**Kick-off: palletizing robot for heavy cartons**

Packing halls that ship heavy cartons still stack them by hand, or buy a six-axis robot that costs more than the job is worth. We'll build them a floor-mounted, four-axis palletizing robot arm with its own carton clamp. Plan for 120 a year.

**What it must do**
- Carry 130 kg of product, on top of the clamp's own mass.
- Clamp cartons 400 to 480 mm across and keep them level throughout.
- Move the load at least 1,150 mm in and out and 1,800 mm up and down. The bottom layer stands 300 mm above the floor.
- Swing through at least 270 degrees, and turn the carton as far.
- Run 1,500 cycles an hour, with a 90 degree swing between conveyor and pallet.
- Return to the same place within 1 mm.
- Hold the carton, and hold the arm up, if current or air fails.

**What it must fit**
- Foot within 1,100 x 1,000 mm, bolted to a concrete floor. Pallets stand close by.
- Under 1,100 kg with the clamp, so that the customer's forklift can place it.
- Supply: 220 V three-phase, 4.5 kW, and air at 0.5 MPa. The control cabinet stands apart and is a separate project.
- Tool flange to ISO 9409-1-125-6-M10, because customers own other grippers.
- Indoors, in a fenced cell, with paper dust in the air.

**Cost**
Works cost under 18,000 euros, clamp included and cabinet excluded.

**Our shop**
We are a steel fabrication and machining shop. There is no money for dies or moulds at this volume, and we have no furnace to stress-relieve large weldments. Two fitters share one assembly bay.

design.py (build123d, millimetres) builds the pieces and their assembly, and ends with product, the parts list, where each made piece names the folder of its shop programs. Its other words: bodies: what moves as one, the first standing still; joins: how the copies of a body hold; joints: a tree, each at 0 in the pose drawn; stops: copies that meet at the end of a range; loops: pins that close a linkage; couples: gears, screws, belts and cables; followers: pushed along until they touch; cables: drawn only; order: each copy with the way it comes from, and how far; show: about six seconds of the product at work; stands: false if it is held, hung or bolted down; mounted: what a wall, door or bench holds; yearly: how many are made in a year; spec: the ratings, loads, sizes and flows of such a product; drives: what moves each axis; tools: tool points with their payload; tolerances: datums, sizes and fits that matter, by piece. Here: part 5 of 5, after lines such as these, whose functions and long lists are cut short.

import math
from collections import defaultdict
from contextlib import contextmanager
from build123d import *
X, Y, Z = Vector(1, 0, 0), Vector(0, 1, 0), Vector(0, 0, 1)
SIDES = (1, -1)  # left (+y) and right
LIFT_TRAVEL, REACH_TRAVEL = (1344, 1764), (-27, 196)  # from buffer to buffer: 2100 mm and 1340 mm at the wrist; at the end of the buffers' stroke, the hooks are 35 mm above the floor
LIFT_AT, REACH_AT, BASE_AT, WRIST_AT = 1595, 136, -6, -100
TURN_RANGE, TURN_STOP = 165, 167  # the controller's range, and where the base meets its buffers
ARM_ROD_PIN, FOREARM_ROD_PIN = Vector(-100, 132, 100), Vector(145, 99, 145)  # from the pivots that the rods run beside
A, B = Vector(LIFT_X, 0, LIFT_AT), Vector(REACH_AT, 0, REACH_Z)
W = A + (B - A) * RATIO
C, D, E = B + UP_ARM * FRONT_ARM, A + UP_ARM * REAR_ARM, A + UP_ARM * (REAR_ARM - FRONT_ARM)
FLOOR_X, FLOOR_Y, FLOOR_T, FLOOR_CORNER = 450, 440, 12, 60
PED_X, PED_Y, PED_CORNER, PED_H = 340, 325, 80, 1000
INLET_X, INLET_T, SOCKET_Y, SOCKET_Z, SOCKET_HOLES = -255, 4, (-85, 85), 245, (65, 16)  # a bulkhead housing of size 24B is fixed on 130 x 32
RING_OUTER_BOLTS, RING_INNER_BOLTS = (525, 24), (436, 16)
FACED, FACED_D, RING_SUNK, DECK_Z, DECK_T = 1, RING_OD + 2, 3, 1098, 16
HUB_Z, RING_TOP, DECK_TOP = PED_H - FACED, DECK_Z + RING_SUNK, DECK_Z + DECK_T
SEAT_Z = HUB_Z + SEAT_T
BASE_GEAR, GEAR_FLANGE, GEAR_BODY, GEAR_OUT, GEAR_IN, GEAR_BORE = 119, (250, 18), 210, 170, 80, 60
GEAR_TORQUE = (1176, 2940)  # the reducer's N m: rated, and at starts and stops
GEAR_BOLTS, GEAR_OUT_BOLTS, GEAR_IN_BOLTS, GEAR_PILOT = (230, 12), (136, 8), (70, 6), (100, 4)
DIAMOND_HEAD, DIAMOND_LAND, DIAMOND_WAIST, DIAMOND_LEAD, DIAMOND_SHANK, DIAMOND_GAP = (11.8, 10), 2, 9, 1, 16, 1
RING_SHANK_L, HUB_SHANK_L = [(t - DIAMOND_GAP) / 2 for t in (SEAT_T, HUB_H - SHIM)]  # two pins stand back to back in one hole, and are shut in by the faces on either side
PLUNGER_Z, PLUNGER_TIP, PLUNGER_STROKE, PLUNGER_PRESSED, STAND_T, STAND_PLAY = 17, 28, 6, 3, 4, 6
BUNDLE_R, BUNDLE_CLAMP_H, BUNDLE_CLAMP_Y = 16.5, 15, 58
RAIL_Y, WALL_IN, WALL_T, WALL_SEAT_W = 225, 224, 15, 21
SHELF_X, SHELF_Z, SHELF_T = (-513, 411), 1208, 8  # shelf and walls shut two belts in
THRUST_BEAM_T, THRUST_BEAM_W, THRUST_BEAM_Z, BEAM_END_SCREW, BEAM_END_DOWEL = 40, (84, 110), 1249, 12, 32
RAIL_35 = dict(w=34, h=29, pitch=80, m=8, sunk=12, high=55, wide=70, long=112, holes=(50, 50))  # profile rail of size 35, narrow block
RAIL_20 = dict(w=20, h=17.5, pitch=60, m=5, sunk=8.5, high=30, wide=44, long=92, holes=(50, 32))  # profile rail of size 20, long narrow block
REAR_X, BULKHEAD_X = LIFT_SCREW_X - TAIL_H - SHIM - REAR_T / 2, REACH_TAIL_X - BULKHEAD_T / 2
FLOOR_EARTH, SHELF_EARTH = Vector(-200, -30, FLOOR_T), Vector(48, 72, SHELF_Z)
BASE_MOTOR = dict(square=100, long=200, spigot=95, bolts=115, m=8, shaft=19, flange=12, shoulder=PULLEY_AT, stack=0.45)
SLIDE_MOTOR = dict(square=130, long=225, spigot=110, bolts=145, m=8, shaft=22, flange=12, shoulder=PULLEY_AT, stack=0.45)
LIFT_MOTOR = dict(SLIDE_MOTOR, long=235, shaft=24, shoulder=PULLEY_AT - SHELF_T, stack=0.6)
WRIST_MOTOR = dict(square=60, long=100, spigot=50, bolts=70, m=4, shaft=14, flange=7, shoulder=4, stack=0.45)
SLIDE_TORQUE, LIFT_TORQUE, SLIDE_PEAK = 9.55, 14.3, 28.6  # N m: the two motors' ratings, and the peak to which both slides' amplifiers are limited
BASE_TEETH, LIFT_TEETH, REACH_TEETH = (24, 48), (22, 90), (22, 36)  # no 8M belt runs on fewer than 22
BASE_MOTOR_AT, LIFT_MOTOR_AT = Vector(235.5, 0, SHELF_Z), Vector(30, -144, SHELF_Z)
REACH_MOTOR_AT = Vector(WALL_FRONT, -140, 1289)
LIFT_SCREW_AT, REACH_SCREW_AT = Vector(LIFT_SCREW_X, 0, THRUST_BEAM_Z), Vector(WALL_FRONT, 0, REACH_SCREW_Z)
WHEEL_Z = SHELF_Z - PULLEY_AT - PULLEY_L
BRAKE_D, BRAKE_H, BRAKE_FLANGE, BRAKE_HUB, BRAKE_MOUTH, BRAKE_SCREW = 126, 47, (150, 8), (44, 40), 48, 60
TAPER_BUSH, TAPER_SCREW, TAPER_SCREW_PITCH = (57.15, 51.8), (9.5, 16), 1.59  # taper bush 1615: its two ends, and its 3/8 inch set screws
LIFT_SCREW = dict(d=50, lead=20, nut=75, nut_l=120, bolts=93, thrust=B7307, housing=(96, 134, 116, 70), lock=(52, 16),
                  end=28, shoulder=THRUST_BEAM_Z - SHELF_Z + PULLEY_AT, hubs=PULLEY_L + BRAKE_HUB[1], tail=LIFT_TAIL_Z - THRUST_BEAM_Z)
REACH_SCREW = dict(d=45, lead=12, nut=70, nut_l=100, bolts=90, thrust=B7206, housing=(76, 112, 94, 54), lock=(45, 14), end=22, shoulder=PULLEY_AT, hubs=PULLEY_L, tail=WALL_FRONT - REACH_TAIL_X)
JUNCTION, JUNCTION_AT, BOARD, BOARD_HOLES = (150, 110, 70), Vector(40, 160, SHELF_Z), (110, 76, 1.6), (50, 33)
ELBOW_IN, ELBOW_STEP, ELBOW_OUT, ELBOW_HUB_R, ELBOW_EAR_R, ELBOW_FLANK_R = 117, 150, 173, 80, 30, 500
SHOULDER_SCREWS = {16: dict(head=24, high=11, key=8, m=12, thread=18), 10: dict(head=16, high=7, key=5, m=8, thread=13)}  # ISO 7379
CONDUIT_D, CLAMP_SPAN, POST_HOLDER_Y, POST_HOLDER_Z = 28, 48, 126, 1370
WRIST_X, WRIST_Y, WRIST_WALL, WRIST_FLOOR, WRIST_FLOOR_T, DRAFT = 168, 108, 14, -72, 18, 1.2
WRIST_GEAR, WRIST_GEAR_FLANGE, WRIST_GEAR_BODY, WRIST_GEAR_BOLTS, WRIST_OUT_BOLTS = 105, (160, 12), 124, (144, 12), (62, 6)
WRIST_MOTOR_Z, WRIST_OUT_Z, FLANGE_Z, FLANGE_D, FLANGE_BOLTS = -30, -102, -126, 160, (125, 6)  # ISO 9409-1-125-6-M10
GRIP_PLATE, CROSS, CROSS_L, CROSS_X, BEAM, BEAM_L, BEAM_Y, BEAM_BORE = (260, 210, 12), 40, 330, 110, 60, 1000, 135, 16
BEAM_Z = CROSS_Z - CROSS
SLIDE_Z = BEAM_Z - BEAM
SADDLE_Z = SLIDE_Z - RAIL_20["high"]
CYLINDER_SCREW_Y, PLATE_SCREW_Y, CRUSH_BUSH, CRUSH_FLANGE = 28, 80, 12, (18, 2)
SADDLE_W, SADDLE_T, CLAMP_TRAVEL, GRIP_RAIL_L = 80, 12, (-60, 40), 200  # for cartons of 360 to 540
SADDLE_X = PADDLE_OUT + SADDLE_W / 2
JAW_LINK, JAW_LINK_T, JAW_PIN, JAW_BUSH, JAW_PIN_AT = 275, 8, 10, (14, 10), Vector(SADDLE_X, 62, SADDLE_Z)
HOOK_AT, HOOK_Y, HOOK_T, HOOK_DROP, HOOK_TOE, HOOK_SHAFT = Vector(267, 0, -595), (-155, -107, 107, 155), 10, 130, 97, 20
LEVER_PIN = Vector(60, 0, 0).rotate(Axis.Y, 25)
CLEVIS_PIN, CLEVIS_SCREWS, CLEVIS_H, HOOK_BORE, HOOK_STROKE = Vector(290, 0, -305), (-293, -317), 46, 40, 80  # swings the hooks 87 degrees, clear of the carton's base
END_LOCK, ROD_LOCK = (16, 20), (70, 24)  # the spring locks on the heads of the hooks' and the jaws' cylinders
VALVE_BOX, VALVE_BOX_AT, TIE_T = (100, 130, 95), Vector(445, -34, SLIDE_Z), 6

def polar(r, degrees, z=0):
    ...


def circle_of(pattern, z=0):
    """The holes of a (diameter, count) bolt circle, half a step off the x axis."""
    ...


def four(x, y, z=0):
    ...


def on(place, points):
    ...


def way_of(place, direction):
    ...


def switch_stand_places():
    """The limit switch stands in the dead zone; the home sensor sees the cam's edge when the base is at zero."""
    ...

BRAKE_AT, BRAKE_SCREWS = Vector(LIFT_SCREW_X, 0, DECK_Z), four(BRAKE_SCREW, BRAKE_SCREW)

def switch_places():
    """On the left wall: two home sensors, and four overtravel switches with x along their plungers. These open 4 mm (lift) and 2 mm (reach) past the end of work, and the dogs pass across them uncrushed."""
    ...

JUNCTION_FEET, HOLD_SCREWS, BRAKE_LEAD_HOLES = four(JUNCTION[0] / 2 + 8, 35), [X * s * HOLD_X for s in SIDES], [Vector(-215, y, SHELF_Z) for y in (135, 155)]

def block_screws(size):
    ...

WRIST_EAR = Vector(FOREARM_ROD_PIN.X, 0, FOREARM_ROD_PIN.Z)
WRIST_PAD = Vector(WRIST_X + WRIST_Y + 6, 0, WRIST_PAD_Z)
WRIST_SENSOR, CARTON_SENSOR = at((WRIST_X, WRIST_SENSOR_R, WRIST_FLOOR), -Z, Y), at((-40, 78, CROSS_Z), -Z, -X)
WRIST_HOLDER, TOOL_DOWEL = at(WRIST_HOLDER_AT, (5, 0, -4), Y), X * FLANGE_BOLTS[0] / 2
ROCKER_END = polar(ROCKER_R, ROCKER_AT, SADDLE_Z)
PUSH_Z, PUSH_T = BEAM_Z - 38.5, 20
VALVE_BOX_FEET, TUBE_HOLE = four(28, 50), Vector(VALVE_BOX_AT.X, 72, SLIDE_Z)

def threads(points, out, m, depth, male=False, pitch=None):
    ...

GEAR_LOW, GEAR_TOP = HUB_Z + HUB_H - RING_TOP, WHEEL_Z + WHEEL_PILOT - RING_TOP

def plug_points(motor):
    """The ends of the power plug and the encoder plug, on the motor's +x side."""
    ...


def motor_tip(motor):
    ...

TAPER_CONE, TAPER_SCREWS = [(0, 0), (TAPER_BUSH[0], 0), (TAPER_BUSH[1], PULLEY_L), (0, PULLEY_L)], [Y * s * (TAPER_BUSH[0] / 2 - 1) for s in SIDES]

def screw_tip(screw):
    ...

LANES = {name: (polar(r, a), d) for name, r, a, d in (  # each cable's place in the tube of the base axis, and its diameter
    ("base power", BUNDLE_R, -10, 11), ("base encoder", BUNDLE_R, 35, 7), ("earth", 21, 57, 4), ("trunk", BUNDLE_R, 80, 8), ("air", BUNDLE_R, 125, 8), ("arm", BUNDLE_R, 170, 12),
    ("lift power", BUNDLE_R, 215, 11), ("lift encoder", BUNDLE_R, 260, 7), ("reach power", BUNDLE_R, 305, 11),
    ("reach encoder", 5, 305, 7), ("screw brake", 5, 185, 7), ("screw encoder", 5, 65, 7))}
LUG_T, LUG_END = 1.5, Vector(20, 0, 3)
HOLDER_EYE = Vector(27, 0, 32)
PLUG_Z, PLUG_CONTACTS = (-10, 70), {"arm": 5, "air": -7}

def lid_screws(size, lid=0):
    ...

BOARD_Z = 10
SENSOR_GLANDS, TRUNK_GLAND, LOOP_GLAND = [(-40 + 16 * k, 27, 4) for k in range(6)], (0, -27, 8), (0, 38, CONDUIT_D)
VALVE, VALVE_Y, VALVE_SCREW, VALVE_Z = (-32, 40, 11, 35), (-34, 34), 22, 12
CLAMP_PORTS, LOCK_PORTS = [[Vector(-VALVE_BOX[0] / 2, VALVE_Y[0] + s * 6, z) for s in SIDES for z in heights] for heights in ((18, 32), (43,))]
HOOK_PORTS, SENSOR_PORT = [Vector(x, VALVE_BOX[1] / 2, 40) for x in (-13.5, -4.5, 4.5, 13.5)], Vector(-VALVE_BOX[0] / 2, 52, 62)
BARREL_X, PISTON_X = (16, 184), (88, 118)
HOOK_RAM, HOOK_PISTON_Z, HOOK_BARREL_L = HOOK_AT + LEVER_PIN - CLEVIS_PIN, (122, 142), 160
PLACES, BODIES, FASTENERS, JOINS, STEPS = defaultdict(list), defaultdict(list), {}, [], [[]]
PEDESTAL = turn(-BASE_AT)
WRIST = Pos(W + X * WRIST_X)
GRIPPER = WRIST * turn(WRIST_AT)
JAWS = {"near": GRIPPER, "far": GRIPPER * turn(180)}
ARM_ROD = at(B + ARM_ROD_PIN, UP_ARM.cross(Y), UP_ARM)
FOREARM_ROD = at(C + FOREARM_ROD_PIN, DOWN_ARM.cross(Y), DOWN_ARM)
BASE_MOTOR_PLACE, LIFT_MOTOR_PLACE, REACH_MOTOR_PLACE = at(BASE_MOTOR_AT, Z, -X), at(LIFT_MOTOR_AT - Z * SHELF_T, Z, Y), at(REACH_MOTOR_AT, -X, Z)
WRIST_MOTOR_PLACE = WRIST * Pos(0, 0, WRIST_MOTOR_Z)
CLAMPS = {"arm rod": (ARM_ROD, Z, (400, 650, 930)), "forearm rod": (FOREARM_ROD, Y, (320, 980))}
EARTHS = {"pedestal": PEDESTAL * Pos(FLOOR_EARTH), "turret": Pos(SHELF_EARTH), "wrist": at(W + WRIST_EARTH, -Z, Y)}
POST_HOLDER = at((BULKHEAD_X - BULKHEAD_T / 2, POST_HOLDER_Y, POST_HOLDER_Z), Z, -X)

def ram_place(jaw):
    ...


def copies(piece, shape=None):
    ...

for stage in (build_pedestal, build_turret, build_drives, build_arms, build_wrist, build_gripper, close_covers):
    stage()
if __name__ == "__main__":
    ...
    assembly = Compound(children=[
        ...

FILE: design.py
        *copies("Cap screw M12x60"),  # Cap screw M12x60
        *copies("Cap screw M12x70"),  # Cap screw M12x70
        *copies("Cap screw M16x30"),  # Cap screw M16x30
        *copies("Washer M8"),  # Washer M8
        *copies("Washer M12"),  # Washer M12
        *copies("Washer M20"),  # Washer M20
        *copies("Button screw M5x8"),  # Button screw M5x8
        *copies("Button screw M6x12"),  # Button screw M6x12
        *copies("Stud M16x80"),  # Stud M16x80
        *copies("Stud M20x70"),  # Stud M20x70
    ])

# ---- The product

PAINT, DARK, BRIGHT, ALU, STAINLESS = "#bdbcb4 paint", "blackened steel", "zinc steel", "aluminium", "stainless steel"

MADE = {
    ("mild steel S235", PAINT): ["Floor plate", "Pedestal shell", "End rail", "Side skirt", "End skirt", "Corner skirt", "Top plate", "Seat ring", "Socket plate", "Mark root", "Mark nose",
                                 "Switch stand", "Shelf", "Shelf post", "Nut plate", "Lift motor plate", "Belt fence", "Front seam strip", "Rear seam strip", "Seam tab",
                                 "Front arm tube", "Rear arm tube", "Front tube end", "Rear tube end", "Forearm side", "Forearm top", "Forearm bottom", "Rod tube", "Rod plug", "Pivot cap", "End cap"],
    ("structural steel S355", PAINT): ["Deck", "Left wall", "Right wall", "Thrust beam", "Rear plate", "Bulkhead", "Reach plate", "Stop lug", "Stop block", "Stop finger",
                                       "Left lift cheek", "Right lift cheek", "Left reach cheek", "Right reach cheek", "Lift bridge", "Reach bridge", "Front foot cheek", "Front head cheek", "Front keeper cheek",
                                       "Rear foot cheek", "Rear head cheek", "Rear keeper cheek", "Pivot hub", "Waisted hub", "Link plate"],
    ("steel DC01", PAINT): ["Side panel", "Front panel", "Rear panel", "Left cover pan", "Right cover pan", "Left front band", "Right front band", "Left rear band", "Right rear band",
                            "Front cover corner", "Rear cover corner"],
    ("steel C45", DARK): ["Torque hub", "Lift thrust housing", "Reach thrust housing", "Tail housing", "Shaft washer", "Fork bush", "Foot bush", "Rear foot spacer", "Waist spacer", "Wrist bush",
                          "Elbow spacer", "Rod bush", "Rod spacer", "Pin washer", "Yoke spacer"],
    ("mild steel S235", DARK): ["Dark cap", "Keeper"],
    ("steel C45", BRIGHT): ["Tool flange", "Crush bush", "Centring ring"],
    ("mild steel S235", BRIGHT): ["Rocker", "Rocker bar", "Jaw link"],
    ("alloy steel 42CrMo4", DARK): ["Foot pin", "Fork pin", "Wrist pin", "Elbow pin", "Yoke pin"],
    ("aluminium 6061-T6", PAINT): ["Elbow plate", "Elbow cover", "Yoke"],
    ("aluminium A356", PAINT): ["Wrist bracket"],
    ("aluminium 6061-T6", ALU): ["Dog", "Base dog", "Hub spacer", "Gripper plate", "Saddle", "Push lug", "Paddle", "Clevis", "End tie"],
    ("aluminium 6061-T6", "#33373f anodised aluminium"): ["Gusset"],
    ("aluminium 6063-T6", ALU): ["Cross profile", "Beam"],
    ("stainless steel 304", STAINLESS): ["Hook shaft", "Hook", "Lever hook", "Block shim", "Tail shim", "Hub shim", "Lift housing shim", "Reach housing shim"],
    ("rubber NBR", "#b4b6b8 rubber"): ["Paddle facing"],
    ("acetal (POM)", "black plastic"): ["Cable tube", "Journal block"],
    ("FR4", "green"): ["Sensor board"],
}


def bought(name, grams, finish="steel", material="steel", tapped=()):
    return {"bought": name, "grams": grams, "finish": finish, "material": material, **({"threads": list(tapped)} if tapped else {})}


def bought_unit(name, finish="steel", **parts):
    """parts: piece = (grams, threads)."""
    return {piece.replace("_", " "): bought(name, grams, finish, tapped=tapped) for piece, (grams, tapped) in parts.items()}


def screw_ends(screw):
    neck = screw["lock"][1] + 2
    return threads([Z * screw_tip(screw)], -Z, 8, 20) + threads([Z * -neck], -Z, screw["thrust"][0], neck, True, 1.5)


def pulley(teeth, bore, grams, tapped=()):
    return bought(f"toothed pulley HTD 8M-30, {teeth} teeth, one flange, bore {bore}", grams, tapped=tapped)


def shaft_thread(motor):
    return threads([Z * motor_tip(motor)], -Z, 8, 20)


LIMIT_SWITCH = "limit switch 24 V 3 A, normally closed, with sprung plunger"
BOUGHT = {
    **bought_unit("slewing ring, sealed and preloaded four-point ball bearing 560 x 400 x 78", "grey paint", Slewing_ring_outer=(21000, ()), Slewing_ring_inner=(24000, threads(circle_of(RING_INNER_BOLTS, SEAT_Z - RING_TOP), -Z, 12, 28))),
    **bought_unit(f"cycloidal reducer {BASE_GEAR}:1, hollow shaft, {GEAR_TORQUE[0]} N m rated, {GEAR_TORQUE[1]} N m at starts and stops", DARK, Base_reducer_case=(10000, ()),
                  Base_reducer_output=(8200, threads(circle_of(GEAR_OUT_BOLTS, GEAR_LOW), -Z, 12, 20)),
                  Base_reducer_input=(1300, threads(circle_of(GEAR_IN_BOLTS, GEAR_TOP), Z, 5, 16))),
    **bought_unit(f"cycloidal reducer size 20 with output bearings, {WRIST_GEAR}:1", DARK, Wrist_reducer_case=(2400, threads(circle_of((WRIST_MOTOR["bolts"], 4), WRIST_MOTOR_Z), Z, 4, 12)),
                  Wrist_reducer_output=(2200, threads(circle_of(WRIST_OUT_BOLTS, WRIST_OUT_Z), -Z, 8, 16)), Wrist_reducer_input=(100, ())),
    **bought_unit("AC servo motor 220 V 2 kW, 3000 rpm, 6.4 N m, with brake and 20-bit encoder", "black paint", Base_motor=(5200, ()), Base_rotor=(1800, shaft_thread(BASE_MOTOR))),
    **bought_unit(f"AC servo motor 220 V 2 kW, 2000 rpm, {SLIDE_TORQUE} N m, with 14 N m brake and 20-bit encoder", "black paint", Slide_motor=(6700, ()), Slide_rotor=(2800, shaft_thread(SLIDE_MOTOR))),
    **bought_unit(f"AC servo motor 220 V 3 kW, 2000 rpm, {LIFT_TORQUE} N m, with 16 N m brake and 20-bit encoder", "black paint", Lift_motor=(8800, ()), Lift_rotor=(3800, shaft_thread(LIFT_MOTOR))),
    **bought_unit("AC servo motor 220 V 400 W, 3000 rpm, 1.3 N m, with 20-bit encoder", "black paint", Wrist_motor=(950, ()), Wrist_rotor=(350, ())),
    **bought_unit("ball screw 50 x 20 with flanged nut", Lift_ball_screw=(9600, screw_ends(LIFT_SCREW)), Lift_ball_nut=(2800, ())),
    **bought_unit("ball screw 45 x 12 with flanged nut", Reach_ball_screw=(5200, screw_ends(REACH_SCREW)), Reach_ball_nut=(2200, ())),
    **bought_unit("spring-applied brake 24 V 30 W, 60 N m, closes in 0.05 s, with 5 V encoder, bore 28 with keyway", "black paint", Brake_case=(4300, ()), Brake_hub=(650, ())),
    **bought_unit("ball bearing 6208-2RS C3, 40 x 80 x 18", Pivot_bearing_outer_ring=(260, ()), Pivot_bearing_inner_ring=(110, ())),
    **bought_unit("angular-contact ball bearing 7307-2RS, 35 x 80 x 21", Lift_bearing_outer_ring=(330, ()), Lift_bearing_inner_ring=(130, ())),
    **bought_unit("angular-contact ball bearing 7206-2RS, 30 x 62 x 16", Reach_bearing_outer_ring=(140, ()), Reach_bearing_inner_ring=(60, ())),
    **bought_unit("double-row tapered roller bearing, sealed and preset, 30 x 62 x 48, C0 90 kN", Elbow_bearing_outer_ring=(430, ()), Elbow_bearing_inner_ring=(220, ())),
    **bought_unit("spherical plain bearing GE20 FW-2RS, maintenance-free, 20 x 42 x 25, C0 180 kN", Yoke_bearing_outer_ring=(65, ()), Yoke_bearing_inner_ring=(90, ())),
    **bought_unit("ball bearing 6205-2RS, 25 x 52 x 15", Bearing_6205_outer_ring=(90, ()), Bearing_6205_inner_ring=(40, ())),
    **bought_unit("rod end SA16, M16 male", BRIGHT, Rod_end=(170, threads([X * 66], X, 16, 40, True)), Rod_end_ball=(50, ())),
    **bought_unit("air cylinder, compact, 63 bore x 100 stroke, 0.5 MPa, with spring-applied rod lock 2000 N", ALU, Clamp_cylinder=(1850, threads([(CROSS_X, s * CYLINDER_SCREW_Y, BEAM_Z) for s in SIDES], Z, 8, 16)),
                  Clamp_piston=(650, threads([(SADDLE_X - PUSH_T / 2, 0, PUSH_Z)], X, 10, 20))),
    **bought_unit("air cylinder, round, 40 bore x 80 stroke, 0.5 MPa, with rod fork, and spring end lock 860 N at full extension", DARK, Hook_cylinder=(580, ()), Hook_piston=(360, ())),
    "Lift rail": bought("profile rail size 35 x 690", 4300), "Reach rail": bought("profile rail size 35 x 520", 3250), "Jaw rail": bought("profile rail size 20 x 200", 440),
    "Rail block": bought("linear ball guide block size 35, sealed, with two ground reference sides, 70 h6 across", 1450, tapped=threads(block_screws(RAIL_35), Z, 8, 12)),
    "Jaw block": bought("linear ball guide block size 20, long, sealed", 390, tapped=threads(block_screws(RAIL_20), Z, 5, 9)),
    "Base pulley": pulley(BASE_TEETH[0], "19 with keyway", 680), "Base wheel": pulley(BASE_TEETH[1], "60 with spigot recess and six holes", 2300),
    "Lift pulley": pulley(LIFT_TEETH[0], "24 with keyway", 500), "Lift wheel": pulley(LIFT_TEETH[1], "for taper bush 1615", 5000, threads(TAPER_SCREWS, -Z, TAPER_SCREW[0], TAPER_SCREW[1] + 4, pitch=TAPER_SCREW_PITCH)),
    "Taper bush": bought("taper bush 1615, slit, bore 28 with keyway", 470, DARK),
    "Taper screw": bought("socket set screw 3/8 BSW x 5/8, for a taper bush", 7, DARK, tapped=threads([(0, 0, 0)], -Z, *TAPER_SCREW, True, TAPER_SCREW_PITCH)),
    "Reach pulley": pulley(REACH_TEETH[0], "22 with keyway", 520), "Reach wheel": pulley(REACH_TEETH[1], "22 with keyway", 1650),
    "Base belt": bought("toothed belt HTD 760-8M-30", 130, "black rubber", "rubber"), "Lift belt": bought("toothed belt HTD 1328-8M-30, high-torque grade", 230, "black rubber", "rubber"),
    "Reach belt": bought("toothed belt HTD 672-8M-20, high-torque grade", 80, "black rubber", "rubber"),
    **{f"Shoulder screw {d}x{n}": bought(f"shoulder screw ISO 7379 {d} x {n}, M{SHOULDER_SCREWS[d]['m']}", grams, DARK, tapped=threads([Z * -n], Z, SHOULDER_SCREWS[d]["m"], SHOULDER_SCREWS[d]["thread"], True))
       for d, n, grams in ((16, 30, 98), (16, 50, 130), (16, 80, 178), (10, 10, 21))},
    "Rocker bush": bought("sintered bronze bush 16 x 20 x 30", 23, "bronze", "sintered bronze"), "Link bush": bought("sintered bronze bush 10 x 14 x 10", 5, "bronze", "sintered bronze"),
    **{f"{axis} lock nut": bought(f"precision lock nut M{screw['thrust'][0]} x 1.5", grams, DARK, tapped=threads([(0, 0, 0)], Z, screw["thrust"][0], screw["lock"][1], pitch=1.5))
       for axis, screw, grams in (("Lift", LIFT_SCREW, 135), ("Reach", REACH_SCREW, 90))},
    "Buffer": bought("elastomer stop buffer 40 x 38 with M8 stud, 130 J in 16 mm", 55, "#c9a227 plastic", "TPU", threads([(0, 0, 0)], Z, 8, 12, True)),
    "Crush buffer": bought("one-shot crush buffer 50 x 50 with M8 stud, 1700 J in 32 mm, 75 kN at most", 140, ALU, "aluminium", threads([(0, 0, 0)], Z, 8, 12, True)),
    **{f"{name} diamond pin": bought(f"diamond locating pin, hardened, head {DIAMOND_HEAD[0]} x {DIAMOND_HEAD[1]}, shank {DIAMOND_SHANK} m6 x {long:g}", grams)
       for name, long, grams in (("Ring", RING_SHANK_L, 23), ("Hub", HUB_SHANK_L, 37))},
    "Brake plug": bought("blanking plug 48", 8, "black plastic", "HDPE"),
    "Arm plug": bought("hybrid connector 500 V 16 A with signal and air contacts, keyed, for conduit 28", 220, "nickel", "zinc"),
    "Limit switch": bought(LIMIT_SWITCH, 80, "#2f5f9e plastic", "zinc"), "Switch plunger": bought(LIMIT_SWITCH, 10),
    "Earth lug": bought("crimp ring lug M6 with toothed lock washer", 4, "tin", "copper"),
    "Cable clamp": bought("split cable clamp with rubber insert, for twelve cables", 90, "black plastic", "PA6"),
    "Home sensor": bought("photoelectric sensor 24 V PNP", 20, "black plastic", "ABS"),
    "Socket": bought("heavy-duty connector 24B with modular inserts, 500 V 40 A, keyed, with hood", 620, "grey paint", "aluminium"),
    "Air bulkhead": bought("push-in bulkhead fitting for 8 mm tube, M16", 60, "nickel", "brass", threads([Z * 22], Z, 16, 22, True)),
    "Conduit clamp": bought("twin pipe clamp 30 / 28", 70, STAINLESS), "Conduit holder": bought("conduit holder 28", 30, "black plastic", "PA6"),
    "Plug clamp": bought("pipe clamp 30 with foot", 60, BRIGHT),
    "Junction box": bought("steel enclosure 150 x 110 x 70, IP54", 700, "grey paint", tapped=threads(lid_screws(JUNCTION), Z, 4, 12) + threads(four(*BOARD_HOLES, BOARD_Z), Z, 3, 8)),
    "Junction box lid": bought("window lid 150 x 110 with seven cable glands", 90, "clear", "PC"),
    "Valve box": bought("steel enclosure 100 x 130 x 95, vented", 750, "#5a5c50 paint", tapped=threads(lid_screws(VALVE_BOX), Z, 4, 12) + threads([(s * VALVE_SCREW, y, VALVE_Z) for s in SIDES for y in VALVE_Y], Z, 4, 10)),
    "Valve box lid": bought("enclosure lid 100 x 130 with conduit gland", 220, "#5a5c50 paint"),
    "Solenoid valve": bought("5/2 double-solenoid valve 24 V 3 W, G1/8, detented, with manual override", 220, ALU, "aluminium"),
}
PIECES = {name: {"folder": name.lower().replace(" ", "_"), "material": material, "finish": finish} for (material, finish), names in MADE.items() for name in names}
PIECES.update({**BOUGHT, **{name: {"bought": size[0]} for name, size in FASTENERS.items()}})


def joint(name, kind, on_body, point, axis, span=None, moves=None):
    return {"name": name, "type": kind, "on": on_body, "moves": moves or name, "at": list(point), "axis": list(axis), **({"range": list(span)} if span else {})}


JOINTS = [
    joint("base", "hinge", "pedestal", Z * DECK_Z, Z, (-TURN_STOP - BASE_AT, TURN_STOP - BASE_AT), "turret"),
    joint("reach", "slide", "turret", B, X, [x - REACH_AT for x in REACH_TRAVEL], "reach carriage"),
    joint("lift", "slide", "turret", A, Z, [z - LIFT_AT for z in LIFT_TRAVEL], "lift carriage"),
    joint("front arm", "hinge", "reach carriage", B, Y), joint("forearm", "hinge", "front arm", C, Y), joint("rear arm", "hinge", "lift carriage", A, Y),
    joint("lower link", "hinge", "front arm", B, Y), joint("elbow plate", "hinge", "front arm", C + Y * ELBOW_IN, Y), joint("arm rod", "hinge", "reach carriage", ARM_ROD.position, Y),
    joint("wrist pivot", "hinge", "forearm", W, Y, moves="wrist"), joint("forearm rod", "hinge", "elbow plate", FOREARM_ROD.position, Y),
    joint("wrist", "hinge", "wrist", WRIST.position + Z * WRIST_OUT_Z, Z, (-TURN_RANGE - WRIST_AT, TURN_RANGE - WRIST_AT), "gripper"),
    joint("base input", "hinge", "turret", Z * WHEEL_Z, Z), joint("base rotor", "hinge", "turret", BASE_MOTOR_AT, Z),
    joint("lift screw", "hinge", "turret", LIFT_SCREW_AT, Z), joint("lift rotor", "hinge", "turret", LIFT_MOTOR_AT, Z),
    joint("reach screw", "hinge", "turret", REACH_SCREW_AT, X), joint("reach rotor", "hinge", "turret", REACH_MOTOR_AT, X),
    joint("wrist rotor", "hinge", "wrist", WRIST_MOTOR_PLACE.position, Z),
]
LOOPS = [{"between": pair, "at": list(point), "axis": list(Y)} for pair, point in (
    (["rear arm", "forearm"], D), (["rear arm", "lower link"], E), (["arm rod", "elbow plate"], C + ARM_ROD_PIN), (["forearm rod", "wrist"], W + WRIST_EAR))]
STOPS = [{"joint": name, "at": end - now, "between": pair} for name, now, ends, pairs in (
    ("base", BASE_AT, (-TURN_STOP, TURN_STOP), (["Stop finger-1", "Crush buffer-1"], ["Stop finger-1", "Crush buffer-2"])),
    ("lift", LIFT_AT, LIFT_TRAVEL, (["Left lift cheek-1", "Buffer-1"], ["Left lift cheek-1", "Buffer-3"])),
    ("reach", REACH_AT, REACH_TRAVEL, (["Buffer-5", "Bulkhead-1"], ["Left reach cheek-1", "Buffer-7"]))) for end, pair in zip(ends, pairs)]
FOLLOWERS = []
for k, place in enumerate(PLACES["Limit switch"], 1):
    name, plunger = f"plunger {k}", f"Switch plunger-{k}"
    JOINTS.append(joint(name, "slide", "turret" if k > 1 else "pedestal", on(place, [(PLUNGER_TIP, 0, PLUNGER_Z)])[0], way_of(place, X), (-PLUNGER_STROKE, 0)))
    STOPS += [{"joint": name, "at": end, "between": [plunger, f"Limit switch-{k}"]} for end in (-PLUNGER_STROKE, 0)]
    FOLLOWERS.append({"joint": name, "between": [plunger, f"Dog-{k // 2}" if k > 1 else "Base dog-1"], "toward": 1})


def geared(torque, peak, rpm, ratio, efficiency, limits=(math.inf, math.inf)):
    """limits: the reducer's rated and peak torque, to which the amplifier is set."""
    return {"rated": round(min(torque * ratio * efficiency, limits[0])), "peak": round(min(peak * ratio * efficiency, limits[1])), "speed": round(6 * rpm / ratio)}


def screwed(torque, teeth, lead):
    push = teeth[1] / teeth[0] * 2000 * math.pi / lead * 0.9
    return {"rated": round(torque * push), "peak": round(SLIDE_PEAK * push), "speed": round(2000 / 60 * lead * teeth[0] / teeth[1])}


DRIVES = [
    {"joint": "base", "by": ["Base motor-1", "Base rotor-1"], **geared(6.4, 19, 3000, BASE_GEAR * BASE_TEETH[1] / BASE_TEETH[0], 0.8, GEAR_TORQUE), "brake": True},
    {"joint": "lift", "by": ["Lift motor-1", "Lift rotor-1"], **screwed(LIFT_TORQUE, LIFT_TEETH, LIFT_SCREW["lead"]), "brake": True},
    {"joint": "reach", "by": ["Slide motor-1", "Slide rotor-1"], **screwed(SLIDE_TORQUE, REACH_TEETH, REACH_SCREW["lead"]), "brake": True},
    {"joint": "wrist", "by": ["Wrist motor-1", "Wrist rotor-1"], **geared(1.3, 3.8, 3000, WRIST_GEAR, 0.8), "brake": False},
]
JOINTS.append(joint("rocker", "hinge", "gripper", GRIPPER.position + Z * SADDLE_Z, Z))
for k, (name, jaw) in enumerate(JAWS.items(), 1):
    clevis, shaft, lever, heel, toe = on(jaw, [CLEVIS_PIN, HOOK_AT, HOOK_AT + LEVER_PIN, ROCKER_END, JAW_PIN_AT])
    JOINTS += [joint(f"{name} jaw", "slide", "gripper", on(jaw, [(SADDLE_X, 0, SADDLE_Z)])[0], way_of(jaw, X), CLAMP_TRAVEL if k == 1 else None), joint(f"{name} link", "hinge", "rocker", heel, Z),
               joint(f"{name} hooks", "hinge", f"{name} jaw", shaft, way_of(jaw, Y)), joint(f"{name} barrel", "hinge", f"{name} jaw", clevis, way_of(jaw, Y)),
               joint(f"{name} piston", "slide", f"{name} barrel", clevis, way_of(jaw, -HOOK_RAM.normalized()), (0, HOOK_STROKE))]
    LOOPS += [{"between": [f"{name} piston", f"{name} hooks"], "at": list(lever), "axis": list(way_of(jaw, Y))}, {"between": [f"{name} link", f"{name} jaw"], "at": list(toe), "axis": list(Z)}]
    STOPS += [{"joint": f"{name} piston", "at": end, "between": [f"Hook piston-{k}", f"Hook cylinder-{k}"]} for end in (0, HOOK_STROKE)]
    DRIVES.append({"joint": f"{name} piston", "by": [f"Hook cylinder-{k}", f"Hook piston-{k}"], "rated": 525, "peak": 625, "speed": 200})  # a cylinder's pull and push
STOPS += [{"joint": "near jaw", "at": end, "between": ["Clamp piston-1", "Clamp cylinder-1"]} for end in CLAMP_TRAVEL]
DRIVES.append({"joint": "near jaw", "by": ["Clamp cylinder-1", "Clamp piston-1"], "rated": 1400, "peak": 1550, "speed": 200})  # the far jaw follows by the rocker, and its own cylinder pulls as hard
COUPLES = [
    {"follows": "base input", "drive": "base", "ratio": BASE_GEAR, "between": ["Base reducer input-1", "Base reducer output-1"], "unit": True},
    {"follows": "base rotor", "drive": "base input", "between": ["Base pulley-1", "Base wheel-1"], "belt": "Base belt-1"},
    {"follows": "lift screw", "drive": "lift", "ratio": -360 / LIFT_SCREW["lead"], "between": ["Lift ball screw-1", "Lift ball nut-1"], "unit": True},
    {"follows": "lift rotor", "drive": "lift screw", "between": ["Lift pulley-1", "Lift wheel-1"], "belt": "Lift belt-1"},
    {"follows": "reach screw", "drive": "reach", "ratio": -360 / REACH_SCREW["lead"], "between": ["Reach ball screw-1", "Reach ball nut-1"], "unit": True},
    {"follows": "reach rotor", "drive": "reach screw", "between": ["Reach pulley-1", "Reach wheel-1"], "belt": "Reach belt-1"},
    {"follows": "wrist rotor", "drive": "wrist", "ratio": -WRIST_GEAR, "between": ["Wrist reducer input-1", "Wrist reducer output-1"], "unit": True},
]

# Electrics. The cabinet (isolator, filter, four servo amplifiers, brake relays, safety relay, PLC) stands apart; its cables end at the two sockets.
#   220 V 3-phase from the amplifiers, power socket: base and reach motors (10 A rated) and lift motor (15 A rated), each limited to 30 A peak, on 4 x 2.5 mm2 and a pair for the brake;
#     wrist motor (2.8 A rated, 8.4 A peak, 4 x 0.75 mm2 in the arm cable). The earth core of each bonds its motor;
#     earth wires of their own run to screws in the floor plate, the turret's shelf and the wrist bracket.
#   24 V 5 A from the brake relays: three motor brakes, 0.9 A each, in the motors' power cables. They grip without current, as does the brake on the lift screw,
#     which has a cable and a relay of its own (1.25 A, switched on its DC side).
#   5 V 0.3 A for each of five encoders, from the amplifiers, on screened pairs: those of the base, lift and reach motors and of the screw brake by the signal socket, the wrist's in the arm cable.
#     The lift amplifier compares screw and motor. If they part by a belt tooth, or either signal is lost, its output drops the screw brake's relay at once, with no wait for the other axes,
#     and also opens the stop chain. The brake (60 N m against 41) grips within 0.1 s: from rest, the tool sinks 50 mm at most.
#   24 V 2 A from the PLC's supply: by the signal socket, the sensor board (trunk cable: four overtravel switches in series, lift and reach home sensors),
#     the base's overtravel switch and its home sensor; in the arm cable, the wrist's home sensor, the carton sensor and two valves of 3 W.
#   The arm cable is a hybrid from the power socket, which has signal pins for it; it and the air hose unplug at the turret's bulkhead. The cabinet fuses each rail; the sensor board has a fuse of its own.
#   Air at 0.5 MPa from the cabinet's regulator and dump valve, by the bulkhead fitting, to the valves: one works the jaws, one the hooks. Without current they stay as they were last switched.
#     No trapped air holds the carton. A sprung pin locks each hook cylinder when its hooks are shut, and only the air that opens them lifts it. The jaws' rod locks are held off by the supply,
#     in two tubes of their own, and grip as it falls under 0.3 MPa. Hoses and tubes are drawn solid and without their fittings
#   The stop buttons and the chain of overtravel switches open the safety relay (stop category 1): the amplifiers brake all four axes at peak torque; then it takes their torque off,
#     shorts the motors' windings, drops all four brakes, cuts the valves' current and dumps the air supply.
#   The controller slows the base from 20 degrees before each end of its range; if that fails, the crush buffers stop it.
#   The robot works inside a fence, whose gate switches are in the same chain: its links shear, and the turret's slot is open.
BLACK, ORANGE, EARTH, GREY, BLUE = "black rubber", "#d9701a plastic", "green plastic", "grey plastic", "#2448a8 plastic"
CABLES = []


def cable(d, finish, *stretches):
    CABLES.append({"d": d, "finish": finish, "through": [p for stretch in stretches for p in stretch]})


def via(body, place, *points):
    """(point, direction) pairs in the frame of place."""
    return [[body, [round(v, 1) for v in on(place, [p])[0]], [round(v, 3) for v in way_of(place, Vector(d).normalized())]] for p, d in points]


def in_turret(*points):
    return via("turret", Location(), *points)


def from_socket(y, z=0):
    return via("pedestal", PEDESTAL, ((INLET_X + 15, y, SOCKET_Z + z), X))


def up_the_axis(name, finish, start, *onward):
    """A free bight in the pedestal takes the turn of the base; the bundle is clamped to the turret and hangs in the cable tube."""
    lane, d = LANES[name]
    cable(d, finish, start, via("pedestal", PEDESTAL, (lane * 5 + (60, 0, 480), Z)), in_turret((lane + Z * (PED_H - 60), Z), (lane + Z * (SHELF_Z + BUNDLE_CLAMP_H), Z)), *onward)


def plug(place, motor, k, body="turret"):
    return via(body, place, (plug_points(motor)[k], -Z if motor is WRIST_MOTOR else Z))


def into_lug(body):
    return via(body, EARTHS[body], (LUG_END, -X))


POWER, SIGNAL = SOCKET_Y
for k, (kind, finish, y) in enumerate((("power", ORANGE, POWER), ("encoder", GREY, SIGNAL))):
    up_the_axis(f"base {kind}", finish, from_socket(y - 36), in_turret(((92, (-14, 16)[k], 1278), (1, 0, 0.25))), plug(BASE_MOTOR_PLACE, BASE_MOTOR, k))
    up_the_axis(f"lift {kind}", finish, from_socket(y - 12), plug(LIFT_MOTOR_PLACE, LIFT_MOTOR, k))
reach_plugs = sorted(range(2), key=lambda k: on(REACH_MOTOR_PLACE, plug_points(SLIDE_MOTOR))[k].Y)
up_the_axis("reach power", ORANGE, from_socket(POWER + 12), in_turret(((70, -52, 1335), (1, -0.3, 0.7)), ((265, -64, 1370), X), ((312, -110, 1370), -Y), ((265, -157, 1370), -X)), plug(REACH_MOTOR_PLACE, SLIDE_MOTOR, reach_plugs[0]))
up_the_axis("reach encoder", GREY, from_socket(SIGNAL + 12), in_turret(((60, -32, 1355), (1, -0.5, 0.7)), ((250, -66, 1388), X), ((280, -95, 1380), -Y), ((250, -123, 1370), -X)), plug(REACH_MOTOR_PLACE, SLIDE_MOTOR, reach_plugs[1]))


def into_gland(gland):
    return via("turret", Pos(JUNCTION_AT), ((*gland[:2], JUNCTION[2] + 14), -Z), ((*gland[:2], BOARD_Z + BOARD[2] + 9), -Z))


cable(4, EARTH, from_socket(POWER + 48, -8), via("pedestal", PEDESTAL, (FLOOR_EARTH + (75, 0, 100), -Z)), into_lug("pedestal"))
up_the_axis("earth", EARTH, from_socket(POWER + 48, 8), in_turret(((55, 52, 1262), (1, 0.6, 0)), ((98, 72, 1230), -Z)), into_lug("turret"))
up_the_axis("trunk", GREY, from_socket(SIGNAL + 30, 8), in_turret(((22, 76, 1350), (0.3, 1, 0))), into_gland(TRUNK_GLAND))

for k, (name, start, angle) in enumerate((("screw brake", from_socket(POWER + 24, -8), 42), ("screw encoder", from_socket(SIGNAL + 22, -8), 66))):
    hole = BRAKE_LEAD_HOLES[k]
    up_the_axis(name, GREY, start, in_turret(((12 * k - 30, 70, 1322 + 12 * k), (-0.5, 1, 0.1)), ((BULKHEAD_X, 128 + 13 * k, 1290 - 7 * k), -X), ((-170, hole.Y, 1275 - 15 * k), (-1, 0, -0.5)), (hole, -Z),
                ((-250 - 15 * k, hole.Y - 23, 1134), (-1, -0.8, 0)), (BRAKE_AT + polar(BRAKE_D / 2, angle, 34), polar(-1, angle))))
LIMITS, HOMES = switch_places()
for k, (place, x) in enumerate(((LIMITS[0], -410), (HOMES[0], -423), (LIMITS[1], -429))):  # down the left wall, over the thrust beam, under the lift rail and through the bulkhead
    y, start = WALL_IN - 14 + 5 * k, ((0, 15, 6), Y) if k == 1 else ((-20, -15, 6), -Y)
    cable(4, BLACK, via("turret", place, start), in_turret(((x, WALL_IN - 5, place.position.Z - 80), -Z), ((x, y, 1285), -Z), ((x + 30, y, THRUST_BEAM_Z + 4), X), ((-335, y, THRUST_BEAM_Z + 4), X), ((-295, y, 1244), X),
          ((-190, y - 12, 1262), (1, -0.3, 0.4)), ((BULKHEAD_X, 157 + 4 * k, 1314 - 7 * k), X), ((-40 + 10 * k, 172 + 5 * k, 1328 - 4 * k), (1, 0.3, 0.2))), into_gland(SENSOR_GLANDS[k]))
cable(4, BLACK, via("turret", LIMITS[2], ((-20, -15, 6), -Y)), in_turret(((44, 203, 1345), (0.3, -0.6, -1))), into_gland(SENSOR_GLANDS[3]))
cable(4, BLACK, via("turret", HOMES[1], ((0, -15, 6), -Y)), in_turret(((56, 211, 1375), (0.2, -0.4, -1))), into_gland(SENSOR_GLANDS[4]))
cable(4, BLACK, via("turret", LIMITS[3], ((-28, 0, 6), -X)), in_turret(((225, 213, 1330), (-1, -0.15, 0)), ((115, 200, 1330), (-1, -0.2, 0))), into_gland(SENSOR_GLANDS[5]))
for k, place in enumerate(switch_stand_places()):
    cable(4, BLACK, via("pedestal", PEDESTAL * place, ((-6, 15, 48), Y), ((-12, 42, 20), -Z), ((-12, 42, -25), -Z), ((-110, 42, -200), (-0.3, 0, -1))),
          via("pedestal", PEDESTAL, ((-150, SIGNAL + 45, 330), (-0.3, 0, -1)), ((INLET_X + 15, SIGNAL + 40 + 7 * k, SOCKET_Z - 8), -X)))

# The arm cable and the air hose pass the turret's plug and lie side by side in a corrugated conduit to the wrist; the clamp's lead and the hose go on in a second to the valve box
CONDUIT_MOUTH, CONDUIT_END = HOLDER_EYE - Z * 20, HOLDER_EYE + Z * 15
PLUG_FOOT, PLUG_HEAD = [Vector(HOLDER_EYE.X, 0, z) for z in PLUG_Z]
LOOP_MOUTH, VALVES = WRIST_PAD + CONDUIT_MOUTH, GRIPPER * Pos(VALVE_BOX_AT)


def through_clamps(body):
    place, eye, clamps = CLAMPS[body]
    return via(body, place, *[(X * (x + s * 12) + eye * CLAMP_SPAN, X) for x in clamps for s in (-1, 1)])


def on_wrist(*points):
    return via("wrist", Pos(W), *points)


ARM_CONDUIT = [*via("turret", POST_HOLDER, (PLUG_HEAD, Z)), *in_turret(((-135, POST_HOLDER_Y, 1560), (-0.1, 0, 1)), ((-150, POST_HOLDER_Y, 1690), Z)), *through_clamps("arm rod"),
               *via("arm rod", ARM_ROD, ((1050, 60, 5), (0.45, 0.4, -0.8))), *via("elbow plate", Pos(C), ((20, 240, -250), X)),  # it hangs in a bight under the elbow
               *through_clamps("forearm rod"), *on_wrist(((-20, 260, 250), (1, 0, -1.3))), *via("wrist", Pos(W) * WRIST_HOLDER, (CONDUIT_MOUTH, Z), (CONDUIT_END, Z))]
LOOP_CONDUIT = [*on_wrist((LOOP_MOUTH, Z), (LOOP_MOUTH + Z * 40, Z), ((340, -70, 250), (0.3, -0.6, 1)), ((390, -225, 325), (0.1, -1, -0.2)), ((372, -345, 160), (-0.5, -0.5, -1))),  # a tall loop lets the clamp turn
                *via("gripper", VALVES, ((*LOOP_GLAND[:2], VALVE_BOX[2] + 20), -Z), ((*LOOP_GLAND[:2], VALVE_BOX[2] - 5), -Z))]
for conduit in (ARM_CONDUIT, LOOP_CONDUIT):
    cable(CONDUIT_D, BLACK, conduit)


def inside(conduit, offset):
    """The way of a lead that enters a conduit at offset from its middle, and keeps that lane through the bends."""
    way, last = [], Vector(conduit[0][2])
    for body, point, heading in conduit:
        ahead = Vector(heading)
        offset, last = offset - (last + ahead) * offset.dot(ahead) / (1 + last.dot(ahead)), ahead
        way += via(body, Location(), (Vector(point) + offset, ahead))
    return way


def along_arm(name):
    lane = Y * PLUG_CONTACTS[name]
    return via("turret", POST_HOLDER, (PLUG_FOOT + lane, Z)) + inside(ARM_CONDUIT, way_of(POST_HOLDER, lane))


def into_loop(k):
    return on_wrist(((255 + 6 * k, 108 + 8 * k, -45), (0.7, -0.6, -0.4)), (LOOP_MOUTH + (8 * k - 4, 45, -52), -Y)) + inside(LOOP_CONDUIT, X * (10 * k - 5))


up_the_axis("arm", BLACK, from_socket(POWER + 36), in_turret(((-26, 60, 1290), (-0.1, 1, 0.5)), ((BULKHEAD_X + 12, 136, 1310), (-1, 0.2, 0))), along_arm("arm"))
up_the_axis("air", BLUE, via("pedestal", PEDESTAL, ((INLET_X + 22, 0, SOCKET_Z - 50), X)), in_turret(((-14, 70, 1288), (0, 1, 0.5)), ((BULKHEAD_X + 12, 148, 1299), (-1, 0.1, 0))), along_arm("air"), into_loop(1))
BREAKOUT = along_arm("arm")[-1:]  # here the arm cable's sheath ends, and its leads part
for k, d in enumerate((7, 6)):
    cable(d, BLACK, BREAKOUT, on_wrist(((235 + 10 * k, 122 + 8 * k, 78), (1, -0.5, 0.5)), ((245 + 8 * k, 45 - 16 * k, 128 + 6 * k), (-0.8, -1, 0))), plug(WRIST_MOTOR_PLACE, WRIST_MOTOR, k, "wrist"))
cable(6, BLACK, BREAKOUT, into_loop(0))
cable(4, BLACK, BREAKOUT, on_wrist(((150, 126, 40), (-0.4, 0, -1)), ((112, 124, -52), (0, -0.2, -1)), ((130, 104, WRIST_FLOOR - 8), (1, -0.5, 0))), via("wrist", Pos(W) * WRIST_SENSOR, ((6, -15, 6), Y)))
cable(4, EARTH, BREAKOUT, on_wrist(((142, 134, 45), (-0.5, 0, -1)), ((96, 128, -50), -Z)), into_lug("wrist"))


def from_gland(x, y):
    return via("gripper", VALVES, ((LOOP_GLAND[0] + x, LOOP_GLAND[1] + y, VALVE_BOX[2] - 5), -Z))


# Leads and air tubes of the carton clamp
cable(4, BLACK, from_gland(0, -2), via("gripper", VALVES, ((0, VALVE_Y[1] + 2, VALVE_Z + 63), -Z)))
cable(4, BLACK, from_gland(-4, -7), via("gripper", VALVES, ((-4, 8, 86), -Y), ((0, VALVE_Y[0] + 10, VALVE_Z + 58), (0, -1, -0.6))))
cable(8, BLUE, from_gland(7, 0), via("gripper", VALVES, ((33, VALVE_Y[1], VALVE_Z + VALVE[3]), -Z)))
cable(8, BLUE, via("gripper", VALVES, ((33, VALVE_Y[1] - VALVE[2], 30), -Y), ((33, VALVE_Y[0] + VALVE[2], 30), -Y)))
CLAMP_INLETS = [(x, PUSH_Z - BEAM_Z) for x in (BARREL_X[1] - 12, BARREL_X[0] + 10, -BARREL_X[0] - 10, 12 - BARREL_X[1])]
LOCK_INLETS = [(s * (BARREL_X[1] + ROD_LOCK[1] / 2), -ROD_LOCK[0] / 2) for s in SIDES]
for port, (x, y) in zip(CLAMP_PORTS + LOCK_PORTS, CLAMP_INLETS + LOCK_INLETS):
    lane = VALVE_BOX_AT + port
    cable(6, BLACK, via("gripper", GRIPPER, ((VALVE_BOX_AT.X + VALVE[0], lane.Y, lane.Z), -X), ((x + 30, lane.Y, lane.Z), -X), ((x, y, lane.Z), Y)))
for k, port in enumerate(HOOK_PORTS):
    name, z, mouth = ("near", "far")[k // 2], (HOOK_BARREL_L - 9, 36)[k % 2], VALVE_BOX_AT + port
    start = (Vector(mouth.X, VALVE_BOX_AT.Y + VALVE_Y[1] + VALVE[2], mouth.Z), Y)
    down = Vector(mouth.X, TUBE_HOLE.Y + (-8, 0)[k // 2], SLIDE_Z - 20)
    if name == "near":
        way = [start, (mouth, Y), (down + Z * 15, -Z), (down, -Z), ((410, 40, -470 + 55 * k), (-1, -0.3, -0.3))]
    else:
        y, high = 40 + 15 * k, SLIDE_Z + 40
        way = [start, (mouth, Y), ((mouth.X - 45, y + 10, high), -X), ((-380, y, high), -X), ((-440, y - 20, -310), -Z), ((-400, 25, -580 + 60 * k), (1, -0.3, -0.3))]
    cable(6, BLACK, via("gripper", GRIPPER, *way), via(f"{name} barrel", ram_place(JAWS[name]), ((-HOOK_BORE / 2 - (2 if k % 2 else 5), 0, z), X)))
cable(4, BLACK, from_gland(-6, 6), via("gripper", VALVES, (SENSOR_PORT + X * 5, -X), (SENSOR_PORT - X * 5, -X)), via("gripper", GRIPPER, ((290, 80, -186), (-1, 0.3, -0.1)), ((140, 96, -192), -X), ((80, 96, -192), -X)),
      via("gripper", GRIPPER * CARTON_SENSOR, ((-8, 0, 6), X)))

# The cabinet's cables and the air supply, as far as the floor
cable(8, BLUE, via("pedestal", PEDESTAL, ((INLET_X - 28, 0, SOCKET_Z - 50), -X), ((-335, 0, SOCKET_Z - 50), -X), ((-385, 0, 110), -Z), ((-FLOOR_X, -20, FLOOR_T + 5), -X)))
for d, y, top in ((16, POWER, 500), (12, SIGNAL, 440)):
    cable(d, BLACK, via("pedestal", PEDESTAL, ((INLET_X - INLET_T - 67, y, SOCKET_Z), -X), ((-392, y, SOCKET_Z + 70), Z), ((-380, y, top - 70), Z), ((-372, y + 72, top), Y), ((-372, y + 144, top - 70), -Z),
                        ((-372, y + 130, 100), -Z), ((-FLOOR_X, y + 115, FLOOR_T + d / 2 + 1), -X)))


def both(name, value):
    return {f"{jaw} {name}": value for jaw in JAWS}


product = {
    "name": "Four-axis palletizing robot, 130 kg",
    "yearly": 120,
    "pieces": PIECES,
    "bodies": dict(BODIES),
    "joins": JOINS,
    "joints": JOINTS,
    "stops": STOPS,
    "loops": LOOPS,
    "couples": COUPLES,
    "followers": FOLLOWERS,
    "drives": DRIVES,
    "tools": [{"on": "Tool flange-1", "at": list(WRIST.position + Z * FLANGE_Z), "payload_kg": 130}],
    "cables": CABLES,
    "order": STEPS[0],
    "tolerances": {"together": [[f"{name} wall", member] for name in ("Left", "Right") for member in ("Thrust beam", "Bulkhead")]},  # the four are marked as a set
    "show": [
        {"move": {"base": -35, "reach": -60, "lift": 75, "wrist": 100, "near jaw": 35, **both("piston", HOOK_STROKE)}, "seconds": 1.2},
        {"move": {"near jaw": -35}, "seconds": 0.45}, {"move": {"lift": 55}, "seconds": 0.4}, {"move": {"lift": -30, "reach": -110, **both("piston", 0)}, "seconds": 1},
        {"move": {"base": 55, "reach": 30, "lift": 20, "wrist": 10}, "seconds": 1.9}, {"move": both("piston", HOOK_STROKE), "seconds": 0.45}, {"move": {"lift": 40}, "seconds": 0.4},
        {"move": {"near jaw": 35}, "seconds": 0.45}, {"move": {"base": 0, "reach": 0, "lift": 0, "wrist": 0, "near jaw": 0, **both("piston", 0)}, "seconds": 1.2}],
    "stands": False,
    "mounted": ["Floor plate-1", *[f"Stud M20x70-{k}" for k in range(1, 9)]],
    "spec": {"grams": 930000, "volts": 220, "watts": 4500},
}
